Search and survey teams often need to see over the next roof or ridge without sending a person there. They need a small camera quadcopter that one operator can carry in a transport case, unfold by hand and fly while watching a live picture. The built-in camera is its only payload. If the radio link drops, the aircraft must be able to find its own way home. It works in light rain and dust, from 0 to 40 °C.

Between flights it stands folded in its case with the propellers on, and charges there. The case already exists. Its charger serves a 14.4 V lithium-ion battery with 16.8 V at 3 A, through two sprung pins that meet the middle of the aircraft's left side.

The maker builds small lots of unmanned aircraft. It has no mould tooling, and assembles by hand at the bench.

| Need | Target or limit |
|---|---|
| Yearly volume | 300 |
| Flying mass | 1.2 kg at most |
| Flight time | 0.48 h at an average of 120 W |
| Full thrust | at least 2.5 times the weight |
| Space in flight, over the turning propellers | within a circle of 700 mm |
| Folded, propellers on | within 180 x 180 mm, 275 mm high |
| Folding | no tools, no loose pieces |
| Camera view | from 15° above level to straight down, swept in 2 s |
| Radio | 2.4 GHz, 3 km over open ground |
| Charging pins | 11 mm apart, 20.5 mm above the case's floor |

The designer's answer:

**Flight time sets the propellers**

Flying 0.48 h at 120 W takes 57.6 Wh. Of those 120 W, the electronics may use about 10 W, which leaves 110 W for lift.

At the 1.2 kg limit, four 239 mm discs need 61 W of ideal hover power (11.8 N x 5.2 m/s), so propellers and motors together must be 55% efficient. With 200 mm discs the ideal rises to 73 W and the demand to 66%, which small propellers won't give. I take the larger ones and aim well under the mass limit: at 1.08 kg the ideal is 52 W, and 47% will do.

The motors stand 185 mm from the middle. Neighbouring discs then clear each other by 23 mm, and the whole spans 370 + 239 = 609 mm.

**Propellers that stand up in the case**

A 239 mm propeller lies flat in a 180 mm square only along the diagonal, and four motors beside a body can't all sit on one, so arms that fold sideways lose. Removable arms would fit, but they make loose pieces and a power plug to mate before every flight.

So each arm swings 90° upward about a level bolt, at radius 47.5 mm and 18 mm above the ground. The motors end up facing inward. With the blades turned 45° to their arms, the top is at 18 + 137.5 + 89 = 245 mm. The plan is about 150 x 157 mm.

The rear right arm goes up first, its blade leaning away from the aerial. That blade is then turned over, and the other three arms follow.

**A lock that must hold full thrust**

Full thrust is taken as 9.7 N at each motor. It tries to fold the arm, with 9.7 x 137.5 = 1,330 N mm about the bolt. A stainless pin inside the arm enters the body 9.2 mm inboard of the bolt, so it carries 145 N. Over 4 mm of a taper averaging 3.4 mm, that is 11 MPa on nylon.

The taper takes up play. Its slope is 0.09, so the load pushes the pin back with 13 N, more than its spring's 3.2 N. Friction has to hold the other 10 N, so its coefficient must be above 0.07. A steeper taper would release more easily, and a plain pin would rattle.

A thumb slider draws the pin back 4.6 mm against 5.3 N. A lip on the body pushes the pin back as the arm comes down, so unfolding needs only one hand. The arm's nylon nose meets the wall when level, and the tube meets the lid when upright. There the motor's weight leans inward and keeps the arm up.

Vibration can undo friction, though, and if an arm folds in flight, the aircraft falls on whoever is below. Before release, each slider needs a catch that blocks its way back while the arm is level, and that the thumb can free. How it tells a level arm from one that is still coming down has to be worked out, because the lip must be free to push the pin back until then. The catch mustn't rest on friction itself, and room is short. The fork leaves 3.6 mm on each side of the slider, and the folded tube lies in its flute with 0.2 mm to spare, so a ring round the tube won't fit. The model doesn't have this catch yet.

**Arms and motors**

The arms are phenolic laminate tube, 14 mm outside and 12 mm inside. At the bolt, where a slot lets the leads bend, about 65 mm³ of section modulus is left: 1,330 / 65 = 20 MPa. Carbon tube would be stiffer, but its cut edges conduct, and the leads bend past them. With 7 GPa the tip rises 1.4 mm at full thrust.

Each motor is a bought 2212 outrunner of 920 rpm/V, with the propeller screwed straight onto it. At a 13.5 A limit it gives 13.5 x 0.0104 = 0.14 N m. The propeller threads are handed, so drag tightens them. Printed nylon cups hold the motors. Aluminium spacers and a plate under each cup's floor take the screws' clamp, so the nylon can't creep out of it.

**A body packed round four cells**

Four 21700 cells of 5 Ah in series give 14.4 V and 72 Wh, so the flight uses 80% of the charge. They weigh 280 g. Pouch cells at about 180 Wh/kg would weigh 400 g and use up the mass margin.

The cells lie across the body, two on two, on a deck at 26.5 mm. The lock sockets, the speed controller and the flight controller are below the deck.

Shell, lid and nose cover are PA12, printed from powder. With no moulds and 300 a year, this gives the forks, lock sockets and screw columns in one piece with 2 mm walls. The bottom is a 1.9 mm aluminium plate that serves as chassis and cools the speed controller and the radio. The lid and the plate squeeze their silicone gaskets from 1.5 mm to 1.2 mm, where collars round the screws stop them.

**Looking down through the nose**

The camera sits in a drum that tilts behind a 9 mm slot, with an opening below for the downward view. A servo on the tilt axis would add 18.5 mm to one side of the drum. Instead it stands behind the drum and drives it through 19 and 29 teeth, so 110° of tilt takes 168° of its 180°.

The wave washer's friction is about 4 N x 2.9 mm x 0.3 = 3.5 N mm, and the opposite bush's flange, pressed by the same 4 N, adds about 4 N mm. The drive is rated at 50 N mm.

**Current, signals and heat**

Four motors at 13.5 A and the electronics draw about 55 A. The cells bear 70 A, the battery plug 60 A. Three leads run inside each tube, over the cross bolt and through a silicone grommet.

The socket for each unit on the flight controller has its own pin count, except servo and camera, whose supply pins match. For the flight home, a satellite patch sits in the lid's middle. The compass is out in the hood, 42 mm from the nearest cell's axis. The radio's stub aerial stands on the tail, its tip 140 mm above the ground.

**Building and opening it**

Each arm is finished on the bench, motor plug included, because the plug passes the window in the body. The bolt and grommet follow. The tilt unit and the loaded bottom plate are also built aside. The motors are plugged in while that plate hangs under the shell. Tray, battery, lid and nose cover close it, and the propellers go on last.

Six screws free the lid and give access to the battery plug. Changing an arm also means lowering the bottom plate.

**Check against the brief**

- **Mass:** met by estimate, 1.08 kg against 1.2 kg; to be weighed.
- **Flight time:** to be tested. The energy is there, but 120 W depends on the 47% above.
- **Thrust:** to be tested. Four times 9.7 N is 3.7 times the weight.
- **Space in flight:** met, 609 mm against 700 mm.
- **Folded size:** met with the blades at 45°, about 150 x 157 x 245 mm against 180 x 180 x 275 mm.
- **Folding:** met, no tools and no loose pieces. It does need the right order, and nothing latches the folded arms or holds the blades at 45°. Both need a detent before release, because a blade that turns can strike its neighbours or take up the full 275 mm of height.
- **Arms locked in flight:** missed. At full thrust the pins stay in only by friction, which vibration can undo.
- **Camera:** met, 20° up to 90° down, in 1.2 s at 90°/s. Whether the edges of the lower opening show in a straight-down picture is to be tested.
- **Radio range and flight home:** to be tested. The wiring notes let a lost signal cut all four motors; a dropped radio link must be excepted, so that it starts the flight home.
- **Charging:** met, two 8 mm contact heads on the left side, 11 mm apart and 20.5 mm above the floor.
- **Weather:** to be tested. The capsule is sealed, but the motors and the tilt unit are open to damp air and dust. The radio draws up to 4.8 W, so how hot it runs on the ground must be measured too. The range of 0 to 40 °C is also to be tested: cold cells give less energy, and the sealed capsule holds heat.
- **Volume:** 300 a year needs no moulds.

Some weak spots stay open:

- The front discs pass about 15 mm above the lens axis and 50 mm ahead of it, so blades show in the upper part of a level picture. The buyer must say whether that will do; if not, the nose or the front motors must move.
- The feet are 6 mm high and the mount screws end 3.4 mm above the ground, so it needs a flat place to land. If the buyer's teams can't count on one, the feet must grow and the charge contacts move down to match.
- With about 90 g at its tip, an arm rings near 44 Hz. The rotors pass that on every start, so vibration must be tested, along with the lock's friction, wet and at full thrust.

design.py (build123d, millimetres) builds the pieces and their assembly, and ends with product, the parts list, where each made piece names the folder of its shop programs. Its other words: bodies: what moves as one, the first standing still; joins: how the copies of a body hold; joints: a tree, each at 0 in the pose drawn; after: joints that move first; holds_by: the pair that keeps a setting, or hand, or load; flexible: thin and springy; stops: copies that meet at the end of a range; couples: gears, screws, belts and cables; springs: their two ends; cables: drawn only; order: each copy with the way it comes from, and how far; show: about six seconds of the product at work; yearly: how many are made in a year; spec: the ratings, loads, sizes and flows of such a product; drives: what moves each axis; tools: tool points with their payload; balances: it walks, flies, swims or balances. Part 1 of 3:

FILE: design.py
"""Camera quadcopter: a printed capsule, four folding tube arms with 2212 motors, and a camera that tilts in the nose (at -y)."""

import math
from functools import cache

from build123d import *


# Arms: front right, front left, rear left, rear right. Radii count from the capsule's middle.
ARM_ANGLES = (225, 315, 45, 135)
BLADE_ANGLES = (-41, 53, 127, 51)
SPINS = (-1, 1, -1, 1)  # 1 is anticlockwise from above
ARM_Z = 17
MOTOR_R = 185
TUBE_D = 14
TUBE_BORE, LINER_D, LINER_WALL, LEAD_IN = 12, 11.9, 0.85, 0.5
TUBE_FROM, TUBE_TO = 43.5, 169
ROOT_LINER, TIP_LINER, TIP_WEB = 36.5, 21, 4.4
LEAD_D, LEAD_PITCH = 1.8, 2  # three motor leads in each tube
SLEEVE_SCREW_RS = (154.5, 165.5)
SLEEVE_D, SLEEVE_FROM, SLEEVE_SEAT = 18, 148, 8.4
SLEEVE_FLARE = [(-25, 18, 18), (-19, 19, 17.8), (-14, 22, 17.2), (-10, 27, 15.6)]  # from the motor's axis, wide, high
CUP_D, CUP_H, CUP_WALL = 32, 16, 1.5
CUP_FLOOR, MOTOR_DROP = 3, 1  # the motor's foot lies this far under the tube's axis
MOTOR_PLATE_D, MOTOR_PLATE_T, LIMITER_D, SHAFT_RELIEF, DRAIN_R = 28.4, 1.52, 6, 8, 11

# Folding roots: each arm swings up about its cross bolt into its flute, and a sprung pin locks it level. Heights count from the tube's axis.
CROSS_BOLT_R, CROSS_BOLT_RISE, CROSS_BOLT_HOLE, FOLD = 47.5, 1, 3.1, 90
STOWED_LEAN = 45  # the folded blades pass each other at this angle to their arms
ROOT_WALL, ROOT_BACK, ROOT_HALF, ROOT_NOTCH, ROOT_LIP, ROOT_BAY = 40.3, 36, 9.6, 38, -10.5, 8
LOCK_Z, LOCK_BORE, LOCK_D, LOCK_L, LOCK_TIP_D, LOCK_TAPER, LOCK_CHAMFER = -3, 4, 3.9, 26, 3, 5, 0.3
LOCK_GRIP, LOCK_PULL, LOCK_RESERVE = 4, 4.6, 1  # in its socket, drawn back, and to follow wear
LOCK_FROM = ROOT_WALL - LOCK_GRIP
SPRING_D, SPRING_WIRE, SPRING_COILS, SPRING_L, SPRING_FREE = 3.6, 0.4, 15, 16, 23  # 3.2 N locked, 5.3 N drawn back
SLIDER_R, SLIDER_STEM, SLIDER_PAD, SLIDER_SEAT = 58.5, 4, (11, 7, 3.5), -9.3
LEAD_SLOT, LEAD_SLOT_TO, SLIDER_SLOT = 6.35, 54.5, 4.76  # in the tube's top and underside
LEAD_Z, LEAD_CHANNEL = 4.4, (6.4, 0.2, 4)  # over the cross bolt; the channel's width, floor and roof
ROOT_GROMMET, ROOT_GROMMET_PITCH = (13.6, 7, 2), 2.6

# Capsule
FLAT, FLAT_HALF, DIAGONAL = 46, 12, 43.5
TAIL, BULKHEAD, HOOD, NOSE_HALF = 57, -46, -60, 17.5
NOSE_ROOT = -42.2
EDGE = 2.5
WALL = 2
PLAY = 0.3  # between printed pieces
M2_HOLE, M2_HEAD_ROOM = 2.4, 4.4
GASKET, GASKET_GAP, COLLAR_D = 1.5, 1.2, 5  # silicone of 40 Shore A, free and squeezed down to the collars
SHELL_FOOT, SEAM, CAP_Z, LID_TOP, SHELF = 9.1, 63, 73, 77, 82
RIM = SEAM - GASKET_GAP
RAMP_FROM, RAMP_TO = 35.5, 46
BROW_FROM, BROW_DROP = -51, 2.5  # the hood's top slopes down from here
FLUTE_R, FLUTE_D = CROSS_BOLT_R + CROSS_BOLT_RISE, 14.4
GUSSET_GAP, GUSSET_T, GUSSET_R, GUSSET_KNEE, GUSSET_TOP = 14.2, 4, 56.5, 29, 51
BOLT_SEAT = GUSSET_GAP / 2 + GUSSET_T - 1
LID_SCREW, LID_SCREW_SEAT = 26.5, 73.5
HOOD_SCREW_X, HOOD_SCREW_Z, HOOD_SCREW_SEAT = 12, 70, -57.8
HOOD_TAB = -56.3
BOSS_D, BOSS_H = 6.4, 6  # round an M2 insert
PATCH, PATCH_H, PATCH_FEED = 15, 4, (0, 1.2)
AERIAL_Y, AERIAL_D, AERIAL_TOP = 50.5, 8, 140
DECK, DECK_T, DECK_RAIL, DECK_WINDOW = 26.5, 1.5, (17, 25), 34  # the battery stands on it

# Button and charge contacts, in the left flat
BUTTON_Z, BUTTON_D, BUTTON_L = 35, 8, 9
CONTACT_Y, CONTACT_Z = 5.5, 20.5
CONTACT_HEAD_D, CONTACT_HEAD_H, CONTACT_STUD, CONTACT_RELIEF, CONTACT_CHAMFER = 8, 1, 7, (2.3, 2), 0.4
SOLDER_TAG_HOLE, SOLDER_TAG_RING, SOLDER_TAG_T, SOLDER_TAG_WIDE, SOLDER_TAG_EYE, SOLDER_TAG_EYE_AT = 3.2, 5.5, 0.3, 3, 1.4, 10.5
TAG_LEAN = 15

# Bottom cover: 62 cm2 of aluminium that carries and cools the speed controller and the radio
COVER_T, COVER_TOP, COUNTERSINK = 1.9, SHELL_FOOT - GASKET_GAP, 4.5
FOOT_H = COVER_TOP - COVER_T
COVER_SCREWS = [(side * x, y) for x, y in ((14, -41.2), (41, -9), (41, 9), (7, 52.6)) for side in (-1, 1)]
FEET = [(0, -39), (-39.5, 0), (39.5, 0), (0, 50)]  # each under the rim, between two screws
VENT_Y, VENT_D = -28, 2.5

# Nose
TILT_Y, TILT_Z, DRUM_R = -62, 34, 19.5
STEP, CHIN = (56.5, -64, 53), (-68, 13.5, -63)
SLOT_W, SLOT_TOP = 9, 48  # its upper end, in degrees above level
CHIN_WINDOW = (16, -54.7, 14.5)  # width, back and top: the camera looks down through it

# Tilt unit
TILT_UP, TILT_DOWN, OVERRUN = 20, 90, 3
MODULE, CARRIER_TEETH, PINION_TEETH = 1, 29, 19
CARRIER_BACKLASH, PINION_BACKLASH = 0.15, 0.05
MESH_ANGLE, MESH_DISTANCE = 20, MODULE * (CARRIER_TEETH + PINION_TEETH) / 2
SERVO_Y = TILT_Y + MESH_DISTANCE * math.cos(math.radians(MESH_ANGLE))
SERVO_Z = TILT_Z + MESH_DISTANCE * math.sin(math.radians(MESH_ANGLE))
SERVO_X, SERVO_L, SERVO_W, SERVO_AXIS, SERVO_UP, SERVO_DOWN, SERVO_EAR = 0.7, 20, 8.6, 4.5, 4, 12, 1.5
SERVO_HOLES = (SERVO_AXIS + 2, SERVO_AXIS - SERVO_L - 2)
SERVO_COLLAR, SPLINE_D, SPLINE_H = 2.5, 3.9, 3
PINION_W, PINION_BORE, PINION_SOCKET, PINION_HOLE, PINION_LEAD_IN = 3.3, 3.8, 2.1, 2.2, 0.3
PINION_X = SERVO_X + SERVO_UP + SERVO_COLLAR + SPLINE_H - PINION_SOCKET
CAMERA, CAMERA_FRONT, CAMERA_BACK, CAMERA_HOLE = 19, -4, 6, 4  # 19 mm camera
LENS_D, LENS_CONE, LENS_NOSE_D, LENS_FRONT = 13, (-11.5, -15), 7.6, -18.3  # M12 cone lens, whose nose runs in the slot
CAMERA_CAP, CAMERA_CAP_H, CAMERA_LEAD_X, CAMERA_LEAD_Y = 14, 2, -8.8, -2.5
WINDOW_T = 0.7
CARRIER_R, CARRIER_DRUM, CARRIER_SHOULDER, CARRIER_SPLIT = 16.8, 7.5, 13.2, 0.1
LUG_ANGLE, LUG_HALF = -45, 6
PIVOT_D, PIVOT_L, PIVOT_THREAD, PIVOT_RELIEF, PIVOT_SLOT, PIVOT_CHAMFER = 3.95, 4.1, 4.4, (1.5, 1.3), (0.8, 1), 0.3
BUSH_BORE, BUSH_D, BUSH_L, BUSH_FLANGE, BUSH_T = 4, 5.5, 4, 9.5, 0.75
FRAME_IN, FRAME_OUT, FRAME_T, FRAME_TOP, FRAME_WINDOW = 11.95, 15.2, 2, 61.5, (23, 53.5)
WAVE_WASHER, WAVE_GAP, WAVE_SQUEEZE = (4.2, 7.5), 0.55, 0.2  # takes up the end float, and holds the drum by friction
GEARED_END, PLAIN_END = FRAME_IN - BUSH_T, BUSH_T + WAVE_GAP - FRAME_IN
FRAME_SCREWS = [(9, 58.5), (-9, 58.5), (8, 14), (-8, 14)]
CHIN_SCREW_Y = -51
NICHE_HALF, NICHE_WALL = 13.5, 1.5
NICHE = [(-28, 29, 55.5), (-34.4, 21, 55.5)]  # back, floor and roof of its two steps
GROMMET_X, GROMMET_Z, GROMMET_HOLE, GROMMET_PIERCED, CORE_D = -6, 48.4, 8, 1.2, 0.8

# Board stack
STACK_PITCH, STACK_BOARD = 30.5, 36  # the usual 30.5 mm M3 stack
BOARD_T, BOARD_CORNER = 1.6, 3
STANDOFF_D, STANDOFF_L = 4.2, 5  # self-clinching, M3
CONTROLLER_ANGLE, DAMPER_H, DAMPER_STUD = 90, 6, 4.5
ESC_Z = FOOT_H + STANDOFF_L
CONTROLLER_Z = ESC_Z + BOARD_T + DAMPER_H
ESC_SOCKET_Y, ESC_PADS, TRANSISTOR_H = 14.5, [(9, 15), (-9, 15)], 1.5
MOTOR_PLUG, MOTOR_PLUG_PITCH, MOTOR_SOCKET_AT = (11.6, 5.2), 3.5, (14.5, 6.1)  # MR30
MOTOR_SOCKET_L, MOTOR_PLUG_L, MOTOR_PLUG_IN = 10, 6.5, 5
CONTROLLER_SOCKETS = {"motors": (14, -5.3), "power": (14, 6.1), "radio": (5, 14), "servo": (-14, -7.4), "camera": (-14, 0), "satellite": (-5, -14)}
CAPACITOR_Y, CAPACITOR_D, CAPACITOR_L = 43.8, 10, 16

# Battery
CELL_D, CELL_L, CELL_BAY, CELL_PITCH = 21.7, 70.2, 22, 22.2  # 21700 cells at their largest
HOLDER, HOLDER_L, HOLDER_W, HOLDER_X = 45.8, 47, 6, 21
PEG_YS = (-8, 12)  # unequal, so that the pack seats only one way round
PACK_Z = DECK + HOLDER / 2
LEAD_EYE_R, LEAD_EYE_ANGLES, PACK_LEAD_D = 13.5, (37, 52), 3.4  # about the upper rear cell; 14 AWG
LINK_W, LINK_T, CARD, CARD_T = 8, 0.3, 43, 0.5
TAB_HEEL, TAB_TOE, TAB_LUG, TAB_CORNER = 4.8, 4, 4, 0.8
POLE_RING, POLE_RING_T, CELL_SHOULDER = (CELL_D, 11.4), 0.3, 0.4
PROTECTION_W, PROTECTION_SPAN = 33, (-8, 19)
FOAM = (HOLDER_W, 16, 4)
PLUG_W, PLUG_T, PLUG_H, PLUG_Y, PLUG_Z, PLUG_PITCH = 15.6, 8.1, 29, 41, 45, 7.2  # XT60; the plug's grip stands over the rim
SOCKET_H, SOCKET_FLANGE, SOCKET_SCREW_X = 16, 3, 11

# Tray, radio, regulator and satellite board
TRAY_Y, TRAY_T, TRAY_HALF, TRAY_FOOT, TRAY_SEAT = 32, 1.52, 22.5, 28, 60
TRAY_EAR_W, TRAY_EAR_END, TRAY_SCREW, TRAY_RELIEF, TRAY_CORNER = 6.4, 24, (19.3, 27.2), 1.5, 1.2
RADIO, RADIO_Y, RADIO_PITCH, RADIO_BOSS = (36, 18, 4.5), 29.4, 28, 0.8
REGULATOR, REGULATOR_Z, REGULATOR_PITCH, SPACER_H = (31, 33), 48, 25, 2
REGULATOR_SOCKETS = {"in": (-6.5, -12.8), "out": (4.5, -12.8)}
SATELLITE_SOCKET = (0, -38.3)
SATELLITE_W, SATELLITE_FROM, SATELLITE_TO, SATELLITE_Z, SATELLITE_T = 30, -42, 14, 73.2, 1
SATELLITE_SCREWS = [(x, y) for x in (-12, 12) for y in (0, -38.5)]
TONGUE_W, TONGUE_TO, COMPASS = 12, -54.3, (0, -51.5)  # 7 uT from the pack in hover, a seventh of the earth's field
POCKET_FLOOR, POCKET_ROOF, POCKET_WALL = 66.5, 74, 1.5
PATCH_GASKET = 18.4

# Motor and propeller
BELL_D, MOTOR_H = 28, 25
MOTOR_HOLES = [(8, 45), (9.5, 135), (8, 225), (9.5, 315)]  # M3 on the usual 16 x 19 cross
STATOR_D, STACK_FROM, STACK_H, SLOTS, POLES = 22, 7, 12, 12, 14
BEARING_ZS, SHAFT_D, STUD_D, STUD_L = (1.6, 17.5), 4, 6, 11  # 684 bearings and an M6 stud
PROP_HUB_D, PROP_RING_Z, PROP_HUB_H = 19.4, 10.5, 15
BLADE_ROOT, BLADE_STEP = 5.5, 9.5
BLADE = [  # leading edge ahead and high, trailing edge behind and high, thickness
    (5, 8.5, 5.5, 3, 4), (7, 9.5, 11, 1.6, 3.4), (8.7, 10, 17, -0.3, 2.6), (9.6, 10, 19.5, -1, 2.2), (9.3, 10, 18.2, 0.3, 2),
    (8.6, 10, 16.4, 1.7, 1.9), (7.9, 10, 14.8, 3, 1.7), (7.3, 10, 13.3, 4.2, 1.6), (6.8, 10, 11.9, 5.2, 1.4),
    (6.3, 10, 10.5, 6.1, 1.3), (5.8, 10, 9.1, 6.9, 1.2), (5.3, 10, 7.7, 7.5, 1.1), (4.8, 10, 6.3, 8.1, 1)]

UP = (Align.CENTER, Align.CENTER, Align.MIN)
DOWN = (Align.CENTER, Align.CENTER, Align.MAX)
X, Y, Z = Vector(1, 0, 0), Vector(0, 1, 0), Vector(0, 0, 1)


def polar(r, angle):
    return r * math.cos(math.radians(angle)), r * math.sin(math.radians(angle))


def facing(point, way, across=None):
    """A place at the point whose z axis points that way."""
    return Location(Plane(origin=point, x_dir=across, z_dir=way))


ARMS = [Location((0, 0, ARM_Z), (0, 0, angle)) for angle in ARM_ANGLES]
OUTBOARD = (-1, 1, -1, 1)  # the side of each arm that is turned away from nose and tail
LID_SCREWS = [(x, y) for x in (-LID_SCREW, LID_SCREW) for y in (-LID_SCREW, LID_SCREW)]
TRAY_SCREWS = [(side * TRAY_SCREW[0], TRAY_SCREW[1]) for side in (-1, 1)]
STACK_HOLES = [(x * STACK_PITCH / 2, y * STACK_PITCH / 2) for x in (-1, 1) for y in (-1, 1)]
SOCKET_SCREWS = [(side * SOCKET_SCREW_X, PLUG_Y, PLUG_Z + SOCKET_H - SOCKET_FLANGE) for side in (-1, 1)]
CONTACT_SEATS = [facing((FLAT, side * CONTACT_Y, CONTACT_Z), -X, Z.rotate(Axis.X, -side * TAG_LEAN)) for side in (-1, 1)]
MOTOR_SOCKETS = [facing((x * MOTOR_SOCKET_AT[0], y * MOTOR_SOCKET_AT[1], ESC_Z + BOARD_T + MOTOR_PLUG[1] / 2), x * X, Y) for x, y in ((-1, -1), (1, -1), (1, 1), (-1, 1))]
HOOD_TABS = [facing((side * HOOD_SCREW_X, HOOD_TAB, HOOD_SCREW_Z), -Y, X) for side in (-1, 1)]
FRAME_SEATS = [facing((x, BULKHEAD, z), -Y, X) for x, z in FRAME_SCREWS]
RADIO_HOLES = [(side * RADIO_PITCH / 2, 0) for side in (-1, 1)]
LEAD_EYES = [tuple(CELL_PITCH / 2 + v for v in polar(LEAD_EYE_R, angle)) for angle in LEAD_EYE_ANGLES]
REGULATOR_HOLES = [(x * REGULATOR_PITCH / 2, REGULATOR_Z) for x in (-1, 1)]


# Outlines and features that several pieces share

def block(xs, ys, zs, mode=Mode.ADD):
    """A box between two values on each axis."""
    with Locations((sum(xs) / 2, sum(ys) / 2, sum(zs) / 2)):
        Box(abs(xs[1] - xs[0]), abs(ys[1] - ys[0]), abs(zs[1] - zs[0]), mode=mode)


def insert_hole(thread=2, length=4, spare=1.5):
    """The seat of a heat-set insert, with room under it for the screw's tip."""
    Cylinder((thread + 1) / 2, length, align=DOWN, mode=Mode.SUBTRACT)
    Cylinder(thread / 2 + 0.2, length + spare, align=DOWN, mode=Mode.SUBTRACT)


def hexagon(across_flats):
    with BuildSketch() as outline:
        RegularPolygon(across_flats / 2, 6, major_radius=False)
    return outline.sketch


def wedge(inner, outer, start, end):
    """A piece of a ring, between two angles."""
    with BuildSketch() as outline:
        Circle(outer)
        Circle(inner, mode=Mode.SUBTRACT)
        Polygon((0, 0), *[polar(3 * outer, start + (end - start) * k / 2) for k in range(3)], align=None, mode=Mode.INTERSECT)
    return outline.sketch


def gear_outline(teeth, backlash):
    """Involute teeth of 20 degrees, the first on +x."""
    pitch = MODULE * teeth / 2
    base, tip, root = pitch * math.cos(math.radians(20)), pitch + MODULE, pitch - 1.25 * MODULE
    involute = lambda r: math.tan(math.acos(base / r)) - math.acos(base / r)
    half = lambda r: math.degrees((math.pi * MODULE / 2 - backlash) / (2 * pitch) + involute(pitch) - involute(r))
    radii = [base + (tip - base) * (k / 4) ** 1.5 for k in range(5)]
    with BuildSketch() as tooth:
        with BuildLine():
            flank = Spline(*[polar(r, half(r)) for r in radii])
            Polyline(flank @ 0, polar(root - 0.5, half(base)), polar(root - 0.5, -half(base)), polar(base, -half(base)))
            Spline(*[polar(r, -half(r)) for r in radii])
            ThreePointArc(polar(tip, -half(tip)), (tip, 0), flank @ 1)
        make_face()
    with BuildSketch() as gear:
        Circle(root)
        with PolarLocations(0, teeth):
            add(tooth.sketch)
    return gear.sketch


@cache
def plan(inset=0, hood=False, rounded=True, fluted=False):
    """The capsule from above: side flats, four bowed faces, the tail, and the bulkhead or the hood."""
    bow = DIAGONAL / math.sqrt(2)
    front = [(NOSE_HALF, HOOD + EDGE), (NOSE_HALF - EDGE, HOOD), (0, HOOD)] if hood else [(NOSE_HALF, BULKHEAD), (0, BULKHEAD)]
    blends = {(FLAT_HALF, TAIL): 3, (FLAT_HALF, FLAT): 3, (FLAT, FLAT_HALF): 6, (FLAT, -FLAT_HALF): 6, (NOSE_HALF, NOSE_ROOT): 6}
    with BuildSketch() as outline:
        with BuildLine():
            Polyline((0, TAIL), (FLAT_HALF, TAIL), (FLAT_HALF, FLAT))
            ThreePointArc((FLAT_HALF, FLAT), (bow, bow), (FLAT, FLAT_HALF))
            Line((FLAT, FLAT_HALF), (FLAT, -FLAT_HALF))
            ThreePointArc((FLAT, -FLAT_HALF), (bow, -bow), (NOSE_HALF, NOSE_ROOT))
            Polyline((NOSE_HALF, NOSE_ROOT), *front)
            Line(front[-1], (0, TAIL))
        make_face()
        mirror(about=Plane.YZ)
        if rounded:
            for corner, radius in blends.items():
                fillet([v for v in outline.vertices() if math.dist((abs(v.X), v.Y), corner) < 0.1], radius)
        if inset:
            offset(amount=-inset, kind=Kind.INTERSECTION)
        if fluted:
            with Locations(*[polar(FLUTE_R, angle) for angle in ARM_ANGLES]):
                Circle(FLUTE_D / 2 + inset, mode=Mode.SUBTRACT)
    return outline.sketch


def rise(outline, low, high, mode=Mode.ADD):
    """Extrudes a level outline between two heights."""
    return extrude(Pos(0, 0, low) * outline, amount=high - low, dir=Z, mode=mode)


def foot_plan(inset=0):
    """The shell's lower rim, which passes behind the four lock lips."""
    with BuildSketch() as outline:
        add(plan(inset))
        with PolarLocations(ROOT_NOTCH + FLUTE_D, 4, 45):
            RectangleRounded(2 * (FLUTE_D + inset), GUSSET_GAP + 2 * (PLAY + inset), 1 + inset, mode=Mode.SUBTRACT)
    return outline.sketch


def spigot(outer):
    """Lips along the side flats and round the tail, which centre the lid in the shell."""
    with BuildSketch() as lips:
        add(plan(outer))
        add(plan(WALL + PLAY + 1.2, rounded=False), mode=Mode.SUBTRACT)
        with BuildSketch(mode=Mode.INTERSECT):
            Rectangle(3 * FLAT, 2 * FLAT_HALF - 4)
            with Locations((0, TAIL)):
                Rectangle(2 * FLAT_HALF - 9, 10)
    return lips.sketch


# Capsule

def root_cuts():
    """What one arm takes out of the shell: its bay, the lock pin's socket, and the window for its plug and grommet."""
    slope = (LOCK_D - LOCK_TIP_D) / 2 / LOCK_TAPER
    with BuildPart() as cuts:
        block((ROOT_WALL, GUSSET_R), (-GUSSET_GAP / 2, GUSSET_GAP / 2), (ROOT_LIP, ROOT_BAY))
        # the socket is eased upward, so that the pin's taper wedges the arm down on its stop
        with Locations(*[facing((LOCK_FROM - 2 * LOCK_RESERVE + 0.5, 0, LOCK_Z + z), X) for z in (0, PLAY)]):
            Cone(LOCK_TIP_D / 2 - slope * (2 * LOCK_RESERVE - 0.5), LOCK_D / 2, LOCK_TAPER + 2 * LOCK_RESERVE - 0.5, align=UP)
        with BuildSketch(Plane.YZ.offset(ROOT_BACK)):
            with Locations((0, LEAD_Z)):
                RectangleRounded(*[side + 2 * PLAY for side in MOTOR_PLUG], 1)
        extrude(amount=ROOT_WALL - ROOT_BACK)
        with BuildSketch(Plane.YZ.offset(ROOT_BACK)):
            with Locations((0, LEAD_Z)):
                RectangleRounded(*ROOT_GROMMET[:2], 2)
        extrude(amount=ROOT_GROMMET[2])
    return cuts.part


def make_shell():
    cuts = root_cuts()
    with BuildSketch() as gusset:
        Polygon((DIAGONAL - 2.5, SHELL_FOOT), (GUSSET_R, SHELL_FOOT), (GUSSET_R, GUSSET_KNEE), (DIAGONAL - 2.5, GUSSET_TOP), align=None)
        fillet(gusset.vertices().group_by(Axis.X)[-1], 8)
    with BuildPart() as root:  # the block behind a fork, the socket's boss, and the lip that pushes the pin back as the arm comes down
        block((ROOT_BACK, DIAGONAL - 2), (-ROOT_HALF, ROOT_HALF), (SHELL_FOOT - ARM_Z, DECK - ARM_Z))
        block((LOCK_FROM - 3, ROOT_BACK), (-4.5, 4.5), (SHELL_FOOT - ARM_Z, LOCK_Z + 3.6))
        block((ROOT_NOTCH + PLAY, ROOT_WALL), (1 - GUSSET_GAP / 2, GUSSET_GAP / 2 - 1), (ROOT_LIP, SHELL_FOOT - ARM_Z))
    with BuildPart() as shell:
        rise(plan(), SHELL_FOOT, RIM)
        for angle in ARM_ANGLES:
            for side in (-1, 1):
                middle = Plane.XZ.offset(side * (GUSSET_GAP + GUSSET_T) / 2)
                extrude(Rot(0, 0, angle) * (middle * gusset.sketch), amount=GUSSET_T / 2, both=True)
        rise(plan(WALL, fluted=True), SHELL_FOOT, RIM, Mode.SUBTRACT)
        with Locations(*ARMS):
            add(root.part)
        # deck with two rails for the battery
        with BuildSketch(Plane.XY.offset(DECK)):
            add(plan(WALL / 2))
            Rectangle(2 * DECK_RAIL[0], 3 * TAIL, mode=Mode.SUBTRACT)
            with GridLocations(2 * DECK_RAIL[1] + FLAT, 0, 2, 1):
                RectangleRounded(FLAT, DECK_WINDOW, 3, mode=Mode.SUBTRACT)
            with Locations(*[(side * HOLDER_X, y) for side in (-1, 1) for y in PEG_YS]):
                Circle(1.75, mode=Mode.SUBTRACT)
        extrude(amount=-DECK_T)
        with Locations(*ARMS):
            add(cuts, mode=Mode.SUBTRACT)
            with Locations((FLUTE_R, 0, ROOT_BAY)):
                Cylinder(FLUTE_D / 2, RIM, align=UP, mode=Mode.SUBTRACT)
        # columns for the lid screws, with collars that locate the gasket and limit its squeeze; brackets for the tray
        with Locations(*[(x, y, RIM) for x, y in LID_SCREWS]):
            Cylinder(BOSS_D / 2, RIM - DECK, align=DOWN)
            Cylinder(COLLAR_D / 2, GASKET_GAP, align=UP)
        with BuildSketch(Plane.XY.offset(TRAY_SEAT)):
            for x, y in TRAY_SCREWS:
                with Locations((x, y)):
                    Circle(BOSS_D / 2)
                with Locations((x + math.copysign(3, x), y)):
                    Rectangle(6, BOSS_D - 2)
        extrude(amount=-BOSS_H - 1)
        # bosses and collars for the bottom cover, and bosses for the tilt frame
        with Locations(*[(x, y, SHELL_FOOT) for x, y in COVER_SCREWS]):
            Cylinder(BOSS_D / 2 + 0.3, BOSS_H, align=UP)
            Cylinder(COLLAR_D / 2, GASKET_GAP, align=DOWN)
        with Locations(*FRAME_SEATS):
            Cylinder(BOSS_D / 2 - 0.2, BOSS_H + 0.5, align=DOWN)
        # niche for the servo, closed toward the capsule
        for back, floor, roof in NICHE:
            block((-NICHE_HALF - NICHE_WALL, NICHE_HALF + NICHE_WALL), (BULKHEAD, back + NICHE_WALL), (floor - NICHE_WALL, roof + NICHE_WALL))
        for back, floor, roof in NICHE:
            block((-NICHE_HALF, NICHE_HALF), (BULKHEAD, back), (floor, roof), Mode.SUBTRACT)
        with Locations(facing((GROMMET_X, NICHE[0][0], GROMMET_Z), -Y)):
            Cylinder(GROMMET_HOLE / 2, NICHE_WALL, align=DOWN, mode=Mode.SUBTRACT)
        # two brackets for the XT60 socket's flange
        with BuildSketch(Plane.XY.offset(SOCKET_SCREWS[0][2])):
            with Locations((0, PLUG_Y)):
                Rectangle(2 * FLAT, BOSS_D + 0.6)
                Rectangle(PLUG_W + 2 * PLAY, 2 * BOSS_D, mode=Mode.SUBTRACT)
            add(plan(WALL / 2), mode=Mode.INTERSECT)
        extrude(amount=-BOSS_H - 1)
        with Locations(facing((FLAT, 0, BUTTON_Z), X)):  # power button
            Cylinder(BUTTON_D / 2 + 0.1, WALL, align=DOWN, mode=Mode.SUBTRACT)
        with Locations(*CONTACT_SEATS):  # charge contacts
            Cylinder(1.6, WALL, align=UP, mode=Mode.SUBTRACT)
        # cross bolts, with a seat for the head and a pocket for the nut
        for arm, side in zip(ARMS, OUTBOARD):
            with Locations(arm * facing((CROSS_BOLT_R, side * BOLT_SEAT, CROSS_BOLT_RISE), side * Y)):
                Cylinder(3, 1.2, align=UP, mode=Mode.SUBTRACT)
                Cylinder(CROSS_BOLT_HOLE / 2, 2 * BOLT_SEAT, align=DOWN, mode=Mode.SUBTRACT)
            extrude(arm * facing((CROSS_BOLT_R, -side * BOLT_SEAT, CROSS_BOLT_RISE), -side * Y, Z) * hexagon(5.7), amount=1.2, mode=Mode.SUBTRACT)
        with Locations(*[(x, y, SEAM) for x, y in LID_SCREWS]):
            insert_hole(spare=2.5)
        with Locations(*[(x, y, TRAY_SEAT) for x, y in TRAY_SCREWS], *SOCKET_SCREWS, *FRAME_SEATS, *[facing((x, y, COVER_TOP), -Z) for x, y in COVER_SCREWS]):
            insert_hole()
    return shell.part


def ramp(inset):
    """The lid's tail, which rises to the aerial's shelf; with an inset, the room under it."""
    slope = (SHELF - LID_TOP) / (RAMP_TO - RAMP_FROM)
    with BuildPart() as tail:
        rise(plan(inset), SEAM, SHELF - inset)
        if not inset:
            chamfer(tail.edges().group_by(Axis.Z)[-1], 0.8)
        with BuildSketch(Plane.YZ):
            with Locations((inset / 4, -inset)):
                Polygon((RAMP_FROM - EDGE / slope, LID_TOP - EDGE), (TAIL + 1, LID_TOP - EDGE), (TAIL + 1, SHELF), (RAMP_TO, SHELF), align=None)
        extrude(amount=FLAT, both=True, mode=Mode.INTERSECT)
    return tail.part


def make_lid():
    ceiling = LID_TOP - WALL
    with BuildPart() as room:
        rise(plan(WALL), SEAM, ceiling)
        add(ramp(WALL))
        with Locations(*ARMS), Locations((FLUTE_R, 0)):
            Cylinder(FLUTE_D / 2 + WALL, SHELF, align=UP, mode=Mode.SUBTRACT)
    with BuildPart() as lid:
        rise(plan(hood=True), SEAM, LID_TOP)
        chamfer(lid.edges().group_by(Axis.Z)[-1], EDGE)
        with BuildSketch(Plane.YZ):  # the hood's brow
            Polygon((BROW_FROM, LID_TOP), (HOOD, LID_TOP), (HOOD, LID_TOP - BROW_DROP), align=None)
        extrude(amount=NOSE_HALF, both=True, mode=Mode.SUBTRACT)
        block((-FLAT, FLAT), (HOOD, BULKHEAD), (SEAM, CAP_Z), Mode.SUBTRACT)  # the nose cover slides under the hood
        add(ramp(0))
        add(room.part, mode=Mode.SUBTRACT)
        rise(spigot(WALL - 0.5), SEAM, SEAM + 2)
        rise(spigot(WALL + PLAY), RIM - 1.5, SEAM)
        chamfer(lid.edges().group_by(Axis.Z)[0], 0.4)  # lead-in
        block((-3.5, 3.5), (AERIAL_Y, TAIL - WALL), (RIM - 1.5, SEAM + 2), Mode.SUBTRACT)  # lets the aerial's socket in
        with Locations(*[(x, y, SEAM) for x, y in LID_SCREWS]):
            Cylinder(BOSS_D / 2, ceiling - SEAM, align=UP)
        with Locations(*ARMS), Locations((FLUTE_R, 0)):
            Cylinder(FLUTE_D / 2, SHELF, align=UP, mode=Mode.SUBTRACT)
        with Locations(*[(x, y, LID_TOP) for x, y in LID_SCREWS]):
            CounterBoreHole(M2_HOLE / 2, M2_HEAD_ROOM / 2, LID_TOP - LID_SCREW_SEAT)
        # stops beside the foam pads, which keep the battery on its pegs in a crash
        with Locations((0, 0, ceiling)), GridLocations(2 * HOLDER_X, FOAM[1] + 4.5, 2, 2):
            Box(HOLDER_W, 2.5, ceiling - DECK - HOLDER - 2 * PLAY, align=DOWN)
        # tabs for the two screws in the hood's front
        for side in (-1, 1):
            block((side * (HOOD_SCREW_X - 3), side * (HOOD_SCREW_X + 3)), (HOOD_TAB, BULKHEAD), (HOOD_SCREW_Z - 3, CAP_Z))
        with Locations(*HOOD_TABS):
            insert_hole()
        # between them, a pocket for the compass that opens into the capsule
        block((3 - HOOD_SCREW_X, HOOD_SCREW_X - 3), (HOOD_TAB, BULKHEAD), (POCKET_FLOOR - POCKET_WALL, CAP_Z))
        block((-TONGUE_W / 2 - 1, TONGUE_W / 2 + 1), (HOOD_TAB + POCKET_WALL, BULKHEAD + WALL), (POCKET_FLOOR, POCKET_ROOF), Mode.SUBTRACT)
        # window for the patch aerial, with a seat for its gasket and bosses for its board
        with Locations((0, 0, SATELLITE_Z + GASKET_GAP)):
            Box(PATCH_GASKET, PATCH_GASKET, 1, align=UP)
            Box(PATCH + 2 * PLAY, PATCH + 2 * PLAY, PATCH_H, align=UP, mode=Mode.SUBTRACT)
        with Locations(*[facing((x, y, SATELLITE_Z), -Z) for x, y in SATELLITE_SCREWS]):
            Cylinder(2.6, ceiling - SATELLITE_Z, align=DOWN)
            insert_hole(1.6, 2.5, 0.4)
        with Locations((0, AERIAL_Y, SHELF)):
            Hole(3.25, 2 * WALL)  # SMA bulkhead socket, 1/4-36
    return lid.part


def nose_profile(back, top):
    """The nose from the side: hood, step, drum and chin."""
    with BuildSketch() as profile:
        Polygon((back, top), (HOOD, top), (HOOD, STEP[0]), STEP[1:], (CHIN[0], TILT_Z), CHIN[:2], (CHIN[2], SHELL_FOOT), (back, SHELL_FOOT), align=None)
        with Locations((TILT_Y, TILT_Z)):
            Circle(DRUM_R)
        with Locations((back, TILT_Z)):
            Rectangle(DRUM_R, 2 * DRUM_R, align=(Align.MIN, Align.CENTER), mode=Mode.SUBTRACT)
    return profile.sketch


def make_nose_cover():
    back, top = BULKHEAD - PLAY, CAP_Z - PLAY
    with BuildSketch() as room:
        add(nose_profile(back + 5, top + 5))
        offset(amount=-WALL)
    with BuildSketch() as slot:
        with Locations((TILT_Y, TILT_Z)):
            add(wedge(10, 35, 180 - SLOT_TOP, 270))
    with BuildPart() as nose:
        extrude(Plane.YZ * nose_profile(back, top), amount=NOSE_HALF, both=True)
        chamfer([e for f in nose.faces().filter_by(Axis.X) for e in f.edges() if e.center().Y < back - 1 and e.center().Z < top - 1], EDGE)
        extrude(Plane.YZ * room.sketch, amount=NOSE_HALF - WALL, both=True, mode=Mode.SUBTRACT)
        extrude(Plane.YZ * slot.sketch, amount=SLOT_W / 2, both=True, mode=Mode.SUBTRACT)
        block((-CHIN_WINDOW[0] / 2, CHIN_WINDOW[0] / 2), (CHIN[0] - 1, CHIN_WINDOW[1]), (0, CHIN_WINDOW[2]), Mode.SUBTRACT)
        block((WALL - NOSE_HALF, NOSE_HALF - WALL), (HOOD + WALL, HOOD_TAB), (HOOD_SCREW_Z - 3, top))
        with Locations(*[facing((side * HOOD_SCREW_X, HOOD, HOOD_SCREW_Z), -Y) for side in (-1, 1)]):
            CounterBoreHole(M2_HOLE / 2, M2_HEAD_ROOM / 2, HOOD_SCREW_SEAT - HOOD, 5)
        with Locations(facing((0, CHIN_SCREW_Y, SHELL_FOOT), -Z)):
            Hole(M2_HOLE / 2, WALL)
    return nose.part


COVER_COUNTERSINKS = [*COVER_SCREWS, *[(x, RADIO_Y + y) for x, y in RADIO_HOLES]]


def make_bottom_cover():
    with BuildPart() as cover:
        with BuildSketch():
            add(foot_plan(0.1))
            with Locations(*STACK_HOLES):
                Circle(STANDOFF_D / 2, mode=Mode.SUBTRACT)
            with Locations((0, VENT_Y)):
                Circle(VENT_D / 2, mode=Mode.SUBTRACT)
        extrude(amount=COVER_T)
        with Locations(*[facing((x, y, 0), -Z) for x, y in COVER_COUNTERSINKS]):
            CounterSinkHole(M2_HOLE / 2, COUNTERSINK / 2, counter_sink_angle=90)
    return cover.part


def make_lid_gasket():
    with BuildPart() as gasket:
        with BuildSketch():
            add(plan(fluted=True))
            add(plan(WALL, fluted=True), mode=Mode.SUBTRACT)
            with Locations(*LID_SCREWS):
                Circle(BOSS_D / 2 + 0.4)
                Circle(COLLAR_D / 2 - 0.1, mode=Mode.SUBTRACT)  # stretched over the shell's collars
        extrude(amount=GASKET)
    return gasket.part


def make_cover_gasket():
    with BuildPart() as gasket:
        with BuildSketch():
            add(foot_plan())
            add(foot_plan(WALL), mode=Mode.SUBTRACT)
            with Locations(*COVER_SCREWS):
                Circle(BOSS_D / 2 + 0.4)
                Circle(COLLAR_D / 2 - 0.1, mode=Mode.SUBTRACT)  # stretched over the shell's collars
        extrude(amount=GASKET)
    return gasket.part


def make_patch_gasket():
    with BuildPart() as gasket:
        with BuildSketch():
            RectangleRounded(PATCH_GASKET, PATCH_GASKET, 1.5)
            RectangleRounded(PATCH, PATCH, 0.8, mode=Mode.SUBTRACT)
        extrude(amount=GASKET)
    return gasket.part


def make_charge_contact():  # M3 stud that meets the charger in the case
    relief_d, relief_l = CONTACT_RELIEF
    with BuildPart() as contact:
        Cylinder(CONTACT_HEAD_D / 2, CONTACT_HEAD_H, align=DOWN)
        Cylinder(relief_d / 2, relief_l, align=UP)
        with Locations((0, 0, relief_l)):
            Cylinder(1.5, CONTACT_STUD - relief_l, align=UP)
        chamfer(contact.edges().group_by(Axis.Z)[-1], CONTACT_CHAMFER)
    return contact.part


# Arms; the origin of tube and liners lies on the arm's axis at the capsule's middle

TUBE_HOLES = [((CROSS_BOLT_R, 0, CROSS_BOLT_RISE), Y, CROSS_BOLT_HOLE), *[((r, 0, 0), Z, 2.6) for r in SLEEVE_SCREW_RS]]
SLIDER_WAY = (SLIDER_R - LOCK_RESERVE, SLIDER_R + LOCK_PULL)


def make_arm_tube():
    with BuildPart() as tube:
        with BuildSketch(Plane.YZ.offset(TUBE_FROM)):
            Circle(TUBE_D / 2)
            Circle(TUBE_BORE / 2, mode=Mode.SUBTRACT)
        extrude(amount=TUBE_TO - TUBE_FROM)
        for at, way, d in TUBE_HOLES:
            with Locations(facing(at, way)):
                Cylinder(d / 2, 2 * TUBE_D, mode=Mode.SUBTRACT)
        with BuildSketch():  # the leads bend in here as the arm folds
            with Locations((TUBE_FROM, 0)):
                SlotOverall(2 * (LEAD_SLOT_TO - TUBE_FROM), LEAD_SLOT)
        extrude(amount=TUBE_D, mode=Mode.SUBTRACT)
        with BuildSketch():  # way for the lock's slider
            SlotCenterPoint((sum(SLIDER_WAY) / 2, 0), (SLIDER_WAY[1], 0), SLIDER_SLOT)
        extrude(amount=-TUBE_D, mode=Mode.SUBTRACT)
    return tube.part


def make_root_liner():  # guides the lock pin under the cross bolt and the leads over it; its nose is the arm's stop
    end, (wide, floor, roof), ridge = TUBE_FROM + ROOT_LINER, LEAD_CHANNEL, LEAD_Z - LEAD_D / 2 - 0.1
    with BuildPart() as liner:
        with BuildSketch(Plane.YZ.offset(ROOT_WALL)):
            Circle(TUBE_D / 2)
        extrude(amount=TUBE_FROM - ROOT_WALL)
        with BuildSketch(Plane.XZ):  # the nose clears the wall as it swings down
            Polygon((ROOT_WALL, 0), (ROOT_WALL + 0.6, 2), (TUBE_FROM, 2), (TUBE_FROM, TUBE_D), (ROOT_WALL, TUBE_D), align=None)
        extrude(amount=TUBE_D, both=True, mode=Mode.SUBTRACT)
        with BuildSketch(Plane.YZ.offset(TUBE_FROM)):
            Circle(LINER_D / 2)
        extrude(amount=ROOT_LINER)
        chamfer(liner.edges().group_by(Axis.X)[-1], LEAD_IN)
        with BuildSketch(Plane.XZ) as channel:
            Polygon((TUBE_FROM, 2), (TUBE_FROM + 1.5, ridge), (CROSS_BOLT_R + 2, ridge), (LEAD_SLOT_TO + 1, floor), (end, floor), (end, roof),
                    (LEAD_SLOT_TO + 3, roof), (LEAD_SLOT_TO - 1, TUBE_D / 2), (TUBE_FROM, TUBE_D / 2), align=None)
            fillet([v for v in channel.vertices() if math.isclose(v.Z, ridge)], 2)
        extrude(amount=wide / 2, both=True, mode=Mode.SUBTRACT)
        with Locations(facing((ROOT_WALL, 0, LOCK_Z), -X)):
            CounterBoreHole(1, LOCK_BORE / 2, LOCK_L - LOCK_GRIP + SPRING_L)  # the small hole lets the powder out
        with BuildSketch(Plane.XY.offset(LOCK_Z)):
            SlotCenterPoint((sum(SLIDER_WAY) / 2, 0), (SLIDER_WAY[1] - PLAY / 2, 0), SLIDER_STEM + PLAY)
        extrude(amount=-TUBE_D, mode=Mode.SUBTRACT)
        with Locations(facing((CROSS_BOLT_R, 0, CROSS_BOLT_RISE), Y)):
            Cylinder(CROSS_BOLT_HOLE / 2, TUBE_D, mode=Mode.SUBTRACT)
    return liner.part


def make_tip_liner():  # the sleeve screws pass through its web, and the leads beside it
    with BuildPart() as liner:
        with BuildSketch(Plane.YZ.offset(TUBE_TO - TIP_LINER)):
            Circle(LINER_D / 2)
        extrude(amount=TIP_LINER)
        chamfer(liner.edges().group_by(Axis.X)[0], 0.3)
        with BuildSketch(Plane.YZ.offset(TUBE_TO)) as ways:
            Circle(LINER_D / 2 - LINER_WALL)
            Rectangle(TIP_WEB, LINER_D, mode=Mode.SUBTRACT)
            fillet(ways.vertices(), 0.6)
        extrude(amount=-TIP_LINER, mode=Mode.SUBTRACT)
        with Locations(*[(r, 0, LINER_D / 2) for r in SLEEVE_SCREW_RS]):
            Hole(1.35)
    return liner.part


def make_lock_pin():  # its tip lies at the origin
    with BuildPart() as pin:
        add(turned((0, 0), (LOCK_TIP_D / 2, 0), (LOCK_D / 2, LOCK_TAPER), (LOCK_D / 2, LOCK_L), (0, LOCK_L)))
        chamfer(pin.edges().group_by(Axis.Z)[0], LOCK_CHAMFER)
        with Locations(facing((LOCK_D / 2, 0, SLIDER_R - LOCK_FROM), X)):
            Hole(1)  # M2
    return pin.part


def make_lock_slider():  # a thumb draws the pin back by it
    length, width, height = SLIDER_PAD
    top = -TUBE_D / 2 - PLAY
    with BuildPart() as slider:
        with BuildSketch(Plane.XY.offset(top)):
            RectangleRounded(length, width, 2)
        extrude(amount=-height)
        with Locations((0, 0, top)):
            Cylinder(SLIDER_STEM / 2, LOCK_Z - LOCK_D / 2 - top + 0.5, align=UP)
        with Locations(facing((0, 0, LOCK_Z), X)):
            Cylinder(LOCK_D / 2, length, mode=Mode.SUBTRACT)
        with Locations((0, 0, top - height)), GridLocations(length - 3.4, 0, 2, 1):  # grooves for the thumb
            Box(1, width, 0.6, align=UP, mode=Mode.SUBTRACT)
        with Locations(facing((0, 0, top - height), -Z)):
            CounterBoreHole(1.1, M2_HEAD_ROOM / 2, SLIDER_SEAT - top + height)
    return slider.part


def make_lock_spring():
    return ring(SPRING_D - 2 * SPRING_WIRE, SPRING_D, 0, SPRING_L)


def make_root_grommet():  # seals the window round the leads; a knife slit from each hole lets them in from the side
    wide, high, thick = ROOT_GROMMET
    with BuildPart() as grommet:
        with BuildSketch():
            RectangleRounded(wide + 0.4, high + 0.4, 2.2)
            with GridLocations(ROOT_GROMMET_PITCH, 0, 3, 1):
                Circle(LEAD_D / 2 - 0.05, mode=Mode.SUBTRACT)
        extrude(amount=thick)
    return grommet.part


def make_motor_plate():  # the motor screws clamp it, the limiters and the motor's foot, metal on metal
    with BuildPart() as plate:
        with BuildSketch():
            Circle(MOTOR_PLATE_D / 2)
            with Locations(*[polar(*hole) for hole in MOTOR_HOLES]):
                Circle(1.65, mode=Mode.SUBTRACT)
            Circle(SHAFT_RELIEF / 2, mode=Mode.SUBTRACT)
            with PolarLocations(DRAIN_R, 3, -90, 270):
                Circle(1.6, mode=Mode.SUBTRACT)
        extrude(amount=MOTOR_PLATE_T)
    return plate.part


def make_motor_mount():
    mouth, stop = SLEEVE_FROM - MOTOR_R, TUBE_TO + 0.4 - MOTOR_R
    screws = [r - MOTOR_R for r in SLEEVE_SCREW_RS]
    with BuildPart() as mount:
        Cylinder(CUP_D / 2, CUP_H)
        with BuildSketch(Plane.YZ.offset(mouth)):
            Circle(SLEEVE_D / 2)
        extrude(amount=SLEEVE_FLARE[0][0] - mouth)
        for x, wide, high in SLEEVE_FLARE:
            with BuildSketch(Plane.YZ.offset(x)):
                Ellipse(wide / 2, high / 2)
        loft()
        with BuildSketch(Plane.XY.offset(-SLEEVE_SEAT - 1.4)):  # keel that holds the nuts
            with Locations((sum(screws) / 2, 0)):
                SlotCenterToCenter(screws[1] - screws[0], 7.8)
        extrude(amount=4)
        with Locations((0, 0, CUP_H / 2)):
            Cylinder(CUP_D / 2 + 0.4, 2, align=UP, mode=Mode.SUBTRACT)
        with Locations((0, 0, -MOTOR_DROP)):
            Cylinder(CUP_D / 2 - CUP_WALL, CUP_H, align=UP, mode=Mode.SUBTRACT)
        with Locations((0, 0, -MOTOR_DROP - CUP_FLOOR)):
            Cylinder(CUP_D / 2 - CUP_WALL, CUP_H, align=DOWN, mode=Mode.SUBTRACT)
        with Locations(facing((stop, 0, 0), -X)):  # seat for the tube, and the way for the leads
            Cylinder(TUBE_D / 2 + 0.1, stop - mouth, align=UP, mode=Mode.SUBTRACT)
            Cylinder(LINER_D / 2 - LINER_WALL + 0.2, 3, align=DOWN, mode=Mode.SUBTRACT)
        block((stop, stop + 5.1), (-3.7, 3.7), (-MOTOR_DROP - 1, 0), Mode.SUBTRACT)  # trough for the leads
        with Locations(facing((mouth, 0, 0), -X)):
            Cone(TUBE_D / 2 + 0.1, TUBE_D / 2 + 0.6, 0.5, align=DOWN, mode=Mode.SUBTRACT)  # lead-in
        with Locations(*[(x, 0, SLEEVE_SEAT + 1) for x in screws]):
            CounterBoreHole(1.35, 2.7, 1)
        for x in screws:
            rise(Pos(x, 0) * hexagon(5.2), -SLEEVE_SEAT - 2, -SLEEVE_SEAT, Mode.SUBTRACT)
        with BuildSketch():  # limiters, shaft relief and drains
            with Locations(*[polar(*hole) for hole in MOTOR_HOLES]):
                Circle(LIMITER_D / 2 + 0.05)
            Circle(SHAFT_RELIEF / 2)
            with PolarLocations(DRAIN_R, 3, -90, 270):
                Circle(2.2)
        extrude(amount=-CUP_H / 2, mode=Mode.SUBTRACT)
    return mount.part

# Tilt unit

def make_tilt_frame():  # its origin lies on the tilt axis
    back, floor = BULKHEAD - TILT_Y, SHELL_FOOT + WALL - TILT_Z
    face, cheek = back - FRAME_T, DRUM_R - WALL - 0.4
    low, high = (z - TILT_Z for z in FRAME_WINDOW)
    servo_y, servo_z = SERVO_Y - TILT_Y, SERVO_Z - TILT_Z
    post = (SERVO_X + SERVO_EAR, PINION_X - 0.4)
    with BuildPart() as frame:
        block((-FRAME_OUT, FRAME_OUT), (face, back), (floor + 0.2, FRAME_TOP - TILT_Z))
        block((-FRAME_IN, FRAME_IN), (face, back), (low, high), Mode.SUBTRACT)
        with BuildSketch(Plane.YZ.offset(FRAME_IN), Plane.YZ.offset(-FRAME_OUT)):
            Circle(cheek)
            Rectangle(back, 2 * cheek, align=(Align.MIN, Align.CENTER))
            with Locations((back, 0)):
                Rectangle(5, 2 * cheek, align=(Align.MIN, Align.CENTER), mode=Mode.SUBTRACT)
            Circle(BUSH_D / 2, mode=Mode.SUBTRACT)
        extrude(amount=FRAME_OUT - FRAME_IN)
        # posts for the servo's ears
        block(post, (face, servo_y + 3.5), (servo_z + SERVO_AXIS + PLAY, high + 1.5))
        block(post, (face, servo_y + 3.5), (low - 1.5, servo_z + SERVO_AXIS - SERVO_L - PLAY))
        with Locations(facing((0, 0, 0), X)):
            Cylinder(CARRIER_R + 0.6, 2 * CARRIER_DRUM + 1, mode=Mode.SUBTRACT)
        with Locations(*[facing((post[0], servo_y, servo_z + z), -X) for z in SERVO_HOLES]):
            Hole(0.7, 6)
        # stops for the carrier's lug
        down, up = LUG_ANGLE + LUG_HALF + TILT_DOWN + OVERRUN, LUG_ANGLE - LUG_HALF - TILT_UP - OVERRUN
        for start, end in ((down, down + 14), (up - 14, up)):
            extrude(Plane.YZ.offset(-FRAME_IN) * wedge(CARRIER_SHOULDER + 0.7, cheek - 0.3, start, end), amount=3.5, dir=X)
        # foot for the nose cover's lower screw
        block((-3.2, 3.2), (CHIN_SCREW_Y - TILT_Y - 3.2, back), (floor, floor + BOSS_H + 0.5))
        with Locations(facing((0, CHIN_SCREW_Y - TILT_Y, floor), -Z)):
            insert_hole()
        with Locations(*[facing((x, face, z - TILT_Z), -Y) for x, z in FRAME_SCREWS]):
            Hole(M2_HOLE / 2, FRAME_T)
    return frame.part


def lens(play=0):
    """The camera's lens, along z: barrel, cone and nose."""
    r, nose = LENS_D / 2 + play, LENS_NOSE_D / 2 + play
    return turned((0, 0), (r, 0), (r, play - LENS_CONE[0]), (nose, play - LENS_CONE[1]), (nose, -LENS_FRONT), (0, -LENS_FRONT))


def carrier_half(end, shoulder):
    """One side of the drum, with a shoulder of that outline; its pocket is keyed to the camera's body, which slides in sideways."""
    side, room = math.copysign(1, end), lens(PLAY)
    with BuildPart() as half:
        with BuildSketch(Plane.YZ.offset(side * CARRIER_SPLIT)):
            Circle(CARRIER_R)
        extrude(amount=side * (CARRIER_DRUM - CARRIER_SPLIT))
        extrude(Plane.YZ.offset(side * CARRIER_DRUM) * shoulder, amount=abs(end) - CARRIER_DRUM, dir=side * X)
        block((-CAMERA / 2, CAMERA / 2), (CAMERA_FRONT - 0.15, CAMERA_BACK + 0.15), (-CAMERA / 2 - 0.15, CAMERA / 2 + 0.15), Mode.SUBTRACT)
        with Locations(facing((0, 0, 0), -Y)):
            add(room, mode=Mode.SUBTRACT)
            Cylinder(CAMERA_CAP / 2 + PLAY, CAMERA_BACK + CAMERA_CAP_H + PLAY, align=DOWN, mode=Mode.SUBTRACT)
        with Locations(facing((end, 0, 0), side * X)):
            Hole(1.1, 3)
    return half.part


def make_geared_carrier():
    return carrier_half(GEARED_END, Rot(0, 0, MESH_ANGLE) * gear_outline(CARRIER_TEETH, CARRIER_BACKLASH))


def make_plain_carrier():
    with BuildSketch() as shoulder:
        Circle(CARRIER_SHOULDER)
        add(wedge(CARRIER_SHOULDER - 1, CARRIER_R - 0.6, LUG_ANGLE - LUG_HALF, LUG_ANGLE + LUG_HALF))
    with BuildPart() as half:
        add(carrier_half(PLAIN_END, shoulder.sketch))
        # a groove from face to face takes the camera's lead and its plug; the lead leaves by an open notch, where silicone grips it
        with BuildSketch(Plane.YZ):
            with Locations((CAMERA_LEAD_Y, CAMERA / 2 + 0.4)):
                RectangleRounded(5, 3.8, 0.8)
        extrude(amount=PLAIN_END, mode=Mode.SUBTRACT)
        with BuildSketch(Plane.XY.offset(CAMERA / 2 + 0.4)):
            with Locations((PLAIN_END, CAMERA_LEAD_Y)):
                RectangleRounded(2 * (-PLAIN_END - CARRIER_DRUM), 5, 1.2)
        extrude(amount=CARRIER_SHOULDER, mode=Mode.SUBTRACT)
    return half.part


def make_pinion():  # pressed on the servo's spline
    with BuildPart() as pinion:
        extrude(gear_outline(PINION_TEETH, PINION_BACKLASH), amount=PINION_W, dir=Z)
        with Locations(facing((0, 0, 0), -Z)):
            CounterBoreHole(PINION_HOLE / 2, PINION_BORE / 2, PINION_SOCKET)
        chamfer(pinion.faces().sort_by(Axis.Z)[0].inner_wires()[0].edges(), PINION_LEAD_IN)
    return pinion.part


def make_pivot_screw():  # M2 into the camera's side, with a journal for the bush
    relief_d, relief_l = PIVOT_RELIEF
    with BuildPart() as screw:
        Cylinder(PIVOT_D / 2, PIVOT_L, align=UP)
        Cylinder(relief_d / 2, relief_l, align=DOWN)
        with Locations((0, 0, -relief_l)):
            Cylinder(1, PIVOT_THREAD - relief_l, align=DOWN)
        chamfer(screw.edges().group_by(Axis.Z)[0], PIVOT_CHAMFER)
        with Locations((0, 0, PIVOT_L)):
            Box(2 * PIVOT_D, *PIVOT_SLOT, align=DOWN, mode=Mode.SUBTRACT)
    return screw.part


# Battery, tray and boards

def make_cell_holder():
    with BuildPart() as holder:
        with BuildSketch(Plane.YZ) as outline:
            Rectangle(HOLDER_L, HOLDER)
            fillet(outline.vertices().group_by(Axis.Z)[-1], (HOLDER - CELL_PITCH) / 2)
            fillet(outline.vertices().group_by(Axis.Z)[0], 2)
            with GridLocations(CELL_PITCH, CELL_PITCH, 2, 2):
                Circle(CELL_BAY / 2, mode=Mode.SUBTRACT)
            Rectangle(CELL_PITCH + 5.4, CELL_PITCH + 5.4, mode=Mode.SUBTRACT)  # leaves four cusps between the cells, and a way for the balance leads
        extrude(amount=HOLDER_W / 2, both=True)
        with BuildSketch(Plane.YZ):  # an eye takes the strain of the two main leads
            with Locations(*LEAD_EYES):
                Circle(PACK_LEAD_D / 2 + 1.35)
            with Locations((CELL_PITCH / 2, CELL_PITCH / 2)):
                Circle(CELL_BAY / 2, mode=Mode.SUBTRACT)
        extrude(amount=1.8, both=True)
        with BuildSketch(Plane.YZ):
            with Locations(*LEAD_EYES):
                Circle(PACK_LEAD_D / 2 + 0.15)
        extrude(amount=HOLDER_W, both=True, mode=Mode.SUBTRACT)
        with Locations(*[(0, y, -HOLDER / 2) for y in PEG_YS]):
            Cylinder(1.45, 2.2, align=DOWN)
        chamfer(holder.edges().group_by(Axis.Z)[0], 0.4)
    return holder.part


def make_cell_link():
    with BuildPart() as link:
        with BuildSketch():
            SlotCenterToCenter(CELL_PITCH, LINK_W)
        extrude(amount=LINK_T)
    return link.part


def make_cell_tab():  # lies wholly inside the can's rim; its lug is soldered in the protection board and potted there
    with BuildPart() as tab:
        with BuildSketch(Plane.XZ) as section:
            Polygon((TAB_TOE, 0), (TAB_TOE, LINK_T), (LINK_T - TAB_HEEL, LINK_T), (LINK_T - TAB_HEEL, TAB_LUG), (-TAB_HEEL, TAB_LUG), (-TAB_HEEL, 0), align=None)
            fillet(section.vertices().sort_by_distance((LINK_T - TAB_HEEL, LINK_T, 0))[0], LINK_T)
            fillet(section.vertices().sort_by_distance((-TAB_HEEL, 0, 0))[0], 2 * LINK_T)
        extrude(amount=LINK_W / 2, both=True)
        fillet([e for e in tab.edges().filter_by(GeomType.LINE) if math.isclose(e.length, LINK_T)], TAB_CORNER)
    return tab.part


def lug_slots(play):
    """The ways for the two tabs' lugs, seen on the pack's end with x upward."""
    with BuildSketch() as slots:
        with Locations((CELL_PITCH / 2 - TAB_HEEL + LINK_T / 2, 0)), GridLocations(0, CELL_PITCH, 1, 2):
            SlotCenterToCenter(LINK_W, LINK_T + 2 * play, rotation=90)
    return slots.sketch


def make_pole_ring():  # keeps the link on a cell's plus pole off the rim of its can
    with BuildPart() as pole_ring:
        with BuildSketch():
            Circle(POLE_RING[0] / 2)
            Circle(POLE_RING[1] / 2, mode=Mode.SUBTRACT)
        extrude(amount=POLE_RING_T)
    return pole_ring.part


def make_end_insulator():
    with BuildPart() as card:
        with BuildSketch():
            RectangleRounded(CARD, CARD, (CARD - CELL_PITCH) / 2)
            Circle(3, mode=Mode.SUBTRACT)
            add(lug_slots(0.45), mode=Mode.SUBTRACT)
        extrude(amount=CARD_T)
    return card.part


def make_battery_pad():
    with BuildPart() as pad:
        with BuildSketch():
            RectangleRounded(*FOAM[:2], 1)
        extrude(amount=FOAM[2])
    return pad.part


def make_tray():  # carries the regulator; its origin is on its front face, under the ears
    bend, foot, end = TRAY_T, TRAY_FOOT - TRAY_SEAT, TRAY_EAR_END - TRAY_Y
    with BuildPart() as tray:
        with BuildSketch(Plane.YZ) as section:
            Polygon((0, foot), (TRAY_T, foot), (TRAY_T, TRAY_T), (end, TRAY_T), (end, 0), (0, 0), align=None)
            fillet(section.vertices().sort_by_distance((0, 0, 0))[0], bend)
            fillet(section.vertices().sort_by_distance((TRAY_T, TRAY_T, 0))[0], bend + TRAY_T)
        extrude(amount=TRAY_HALF, both=True)
        block((TRAY_EAR_W - TRAY_HALF, TRAY_HALF - TRAY_EAR_W), (end, TRAY_T), (-bend - TRAY_RELIEF, TRAY_T), Mode.SUBTRACT)
        fillet([e for e in tray.edges().filter_by(GeomType.LINE) if math.isclose(e.length, TRAY_T)], TRAY_CORNER)
        with Locations(*[(x, y - TRAY_Y, TRAY_T) for x, y in TRAY_SCREWS]):
            Hole(M2_HOLE / 2, TRAY_T)
        with Locations(*[facing((x, 0, z - TRAY_SEAT), -Y) for x, z in REGULATOR_HOLES]):
            Hole(M2_HOLE / 2, TRAY_T)
    return tray.part


def bare_board(width, length, holes, hole_d):
    with BuildPart() as board:
        with BuildSketch():
            RectangleRounded(width, length, BOARD_CORNER)
            with Locations(*holes):
                Circle(hole_d / 2, mode=Mode.SUBTRACT)
        extrude(amount=BOARD_T)
    return board.part


CONTROLLER_BOARD = (STACK_BOARD, STACK_BOARD, STACK_HOLES, 3.2)
REGULATOR_BOARD = (*REGULATOR, [(x, 0) for x, _ in REGULATOR_HOLES], 2.2)


def make_flight_controller():
    return bare_board(*CONTROLLER_BOARD)


def make_regulator_board():
    return bare_board(*REGULATOR_BOARD)


def make_satellite_board():  # its parts hang down, the patch lies on its back, and a tongue holds the compass away from the cells
    with BuildPart() as board:
        with BuildSketch() as outline:
            with Locations((0, (SATELLITE_FROM + SATELLITE_TO) / 2)):
                RectangleRounded(SATELLITE_W, SATELLITE_TO - SATELLITE_FROM, BOARD_CORNER)
            with Locations((0, TONGUE_TO / 2)):
                RectangleRounded(TONGUE_W, -TONGUE_TO, 2)
            fillet([v for v in outline.vertices() if math.dist((abs(v.X), v.Y), (TONGUE_W / 2, SATELLITE_FROM)) < 0.1], 1.2)
            with Locations(*SATELLITE_SCREWS):
                Circle(0.9, mode=Mode.SUBTRACT)
        extrude(amount=SATELLITE_T)
    return board.part


# Bought units

def turned(*profile):
    """A round part from its half section of (radius, z) corners."""
    with BuildPart() as part:
        with BuildSketch(Plane.XZ):
            Polygon(*profile, align=None)
        revolve(axis=Axis.Z)
    return part.part


def ring(bore, outside, low, high):
    return turned((bore / 2, low), (outside / 2, low), (outside / 2, high), (bore / 2, high))


def make_motor_base():
    lower, upper = BEARING_ZS
    with BuildPart() as base:
        add(turned((4.5, 0), (13.2, 0), (13.8, 0.6), (13.8, 3.5), (5.3, 3.5), (5.3, upper + 4), (4.5, upper + 4),
                   (4.5, upper), (3.8, upper), (3.8, lower + 4), (4.5, lower + 4)))
        with BuildSketch():
            with Locations(*[polar(*hole) for hole in MOTOR_HOLES]):
                Circle(1.5)
            with PolarLocations(9.8, 4):  # air windows
                SlotOverall(7, 4, rotation=90)
        extrude(amount=3.5, mode=Mode.SUBTRACT)
        block((-BELL_D / 2, -9.8), (-3.7, 3.7), (0, 3.5), Mode.SUBTRACT)  # the leads leave here
    return base.part


def make_motor_stator():
    with BuildPart() as stator:
        with BuildSketch(Plane.XY.offset(STACK_FROM)):
            Circle(STATOR_D / 2)
            Circle(STATOR_D / 2 - 0.8, mode=Mode.SUBTRACT)
            with PolarLocations(STATOR_D / 2, SLOTS, 180 / SLOTS):
                Rectangle(3, 1.2, mode=Mode.SUBTRACT)
            Circle(6.5)
            with PolarLocations(8.3, SLOTS):
                Rectangle(4.6, 1.6)
            Circle(5.3, mode=Mode.SUBTRACT)
        extrude(amount=STACK_H)
    return stator.part


def make_motor_windings():
    with BuildPart() as coil:
        with BuildSketch(Plane.YZ.offset(6.7)):
            with Locations((0, STACK_FROM + STACK_H / 2)):
                RectangleRounded(3.4, STACK_H + 4, 1.5)
                Rectangle(1.6, STACK_H, mode=Mode.SUBTRACT)
        extrude(amount=3.2)
    with BuildPart() as windings:
        add(ring(15, 17, STACK_FROM - 2.6, STACK_FROM - 1.5))  # the turns that join the coils
        with PolarLocations(0, SLOTS):
            add(coil.part)
    return windings.part
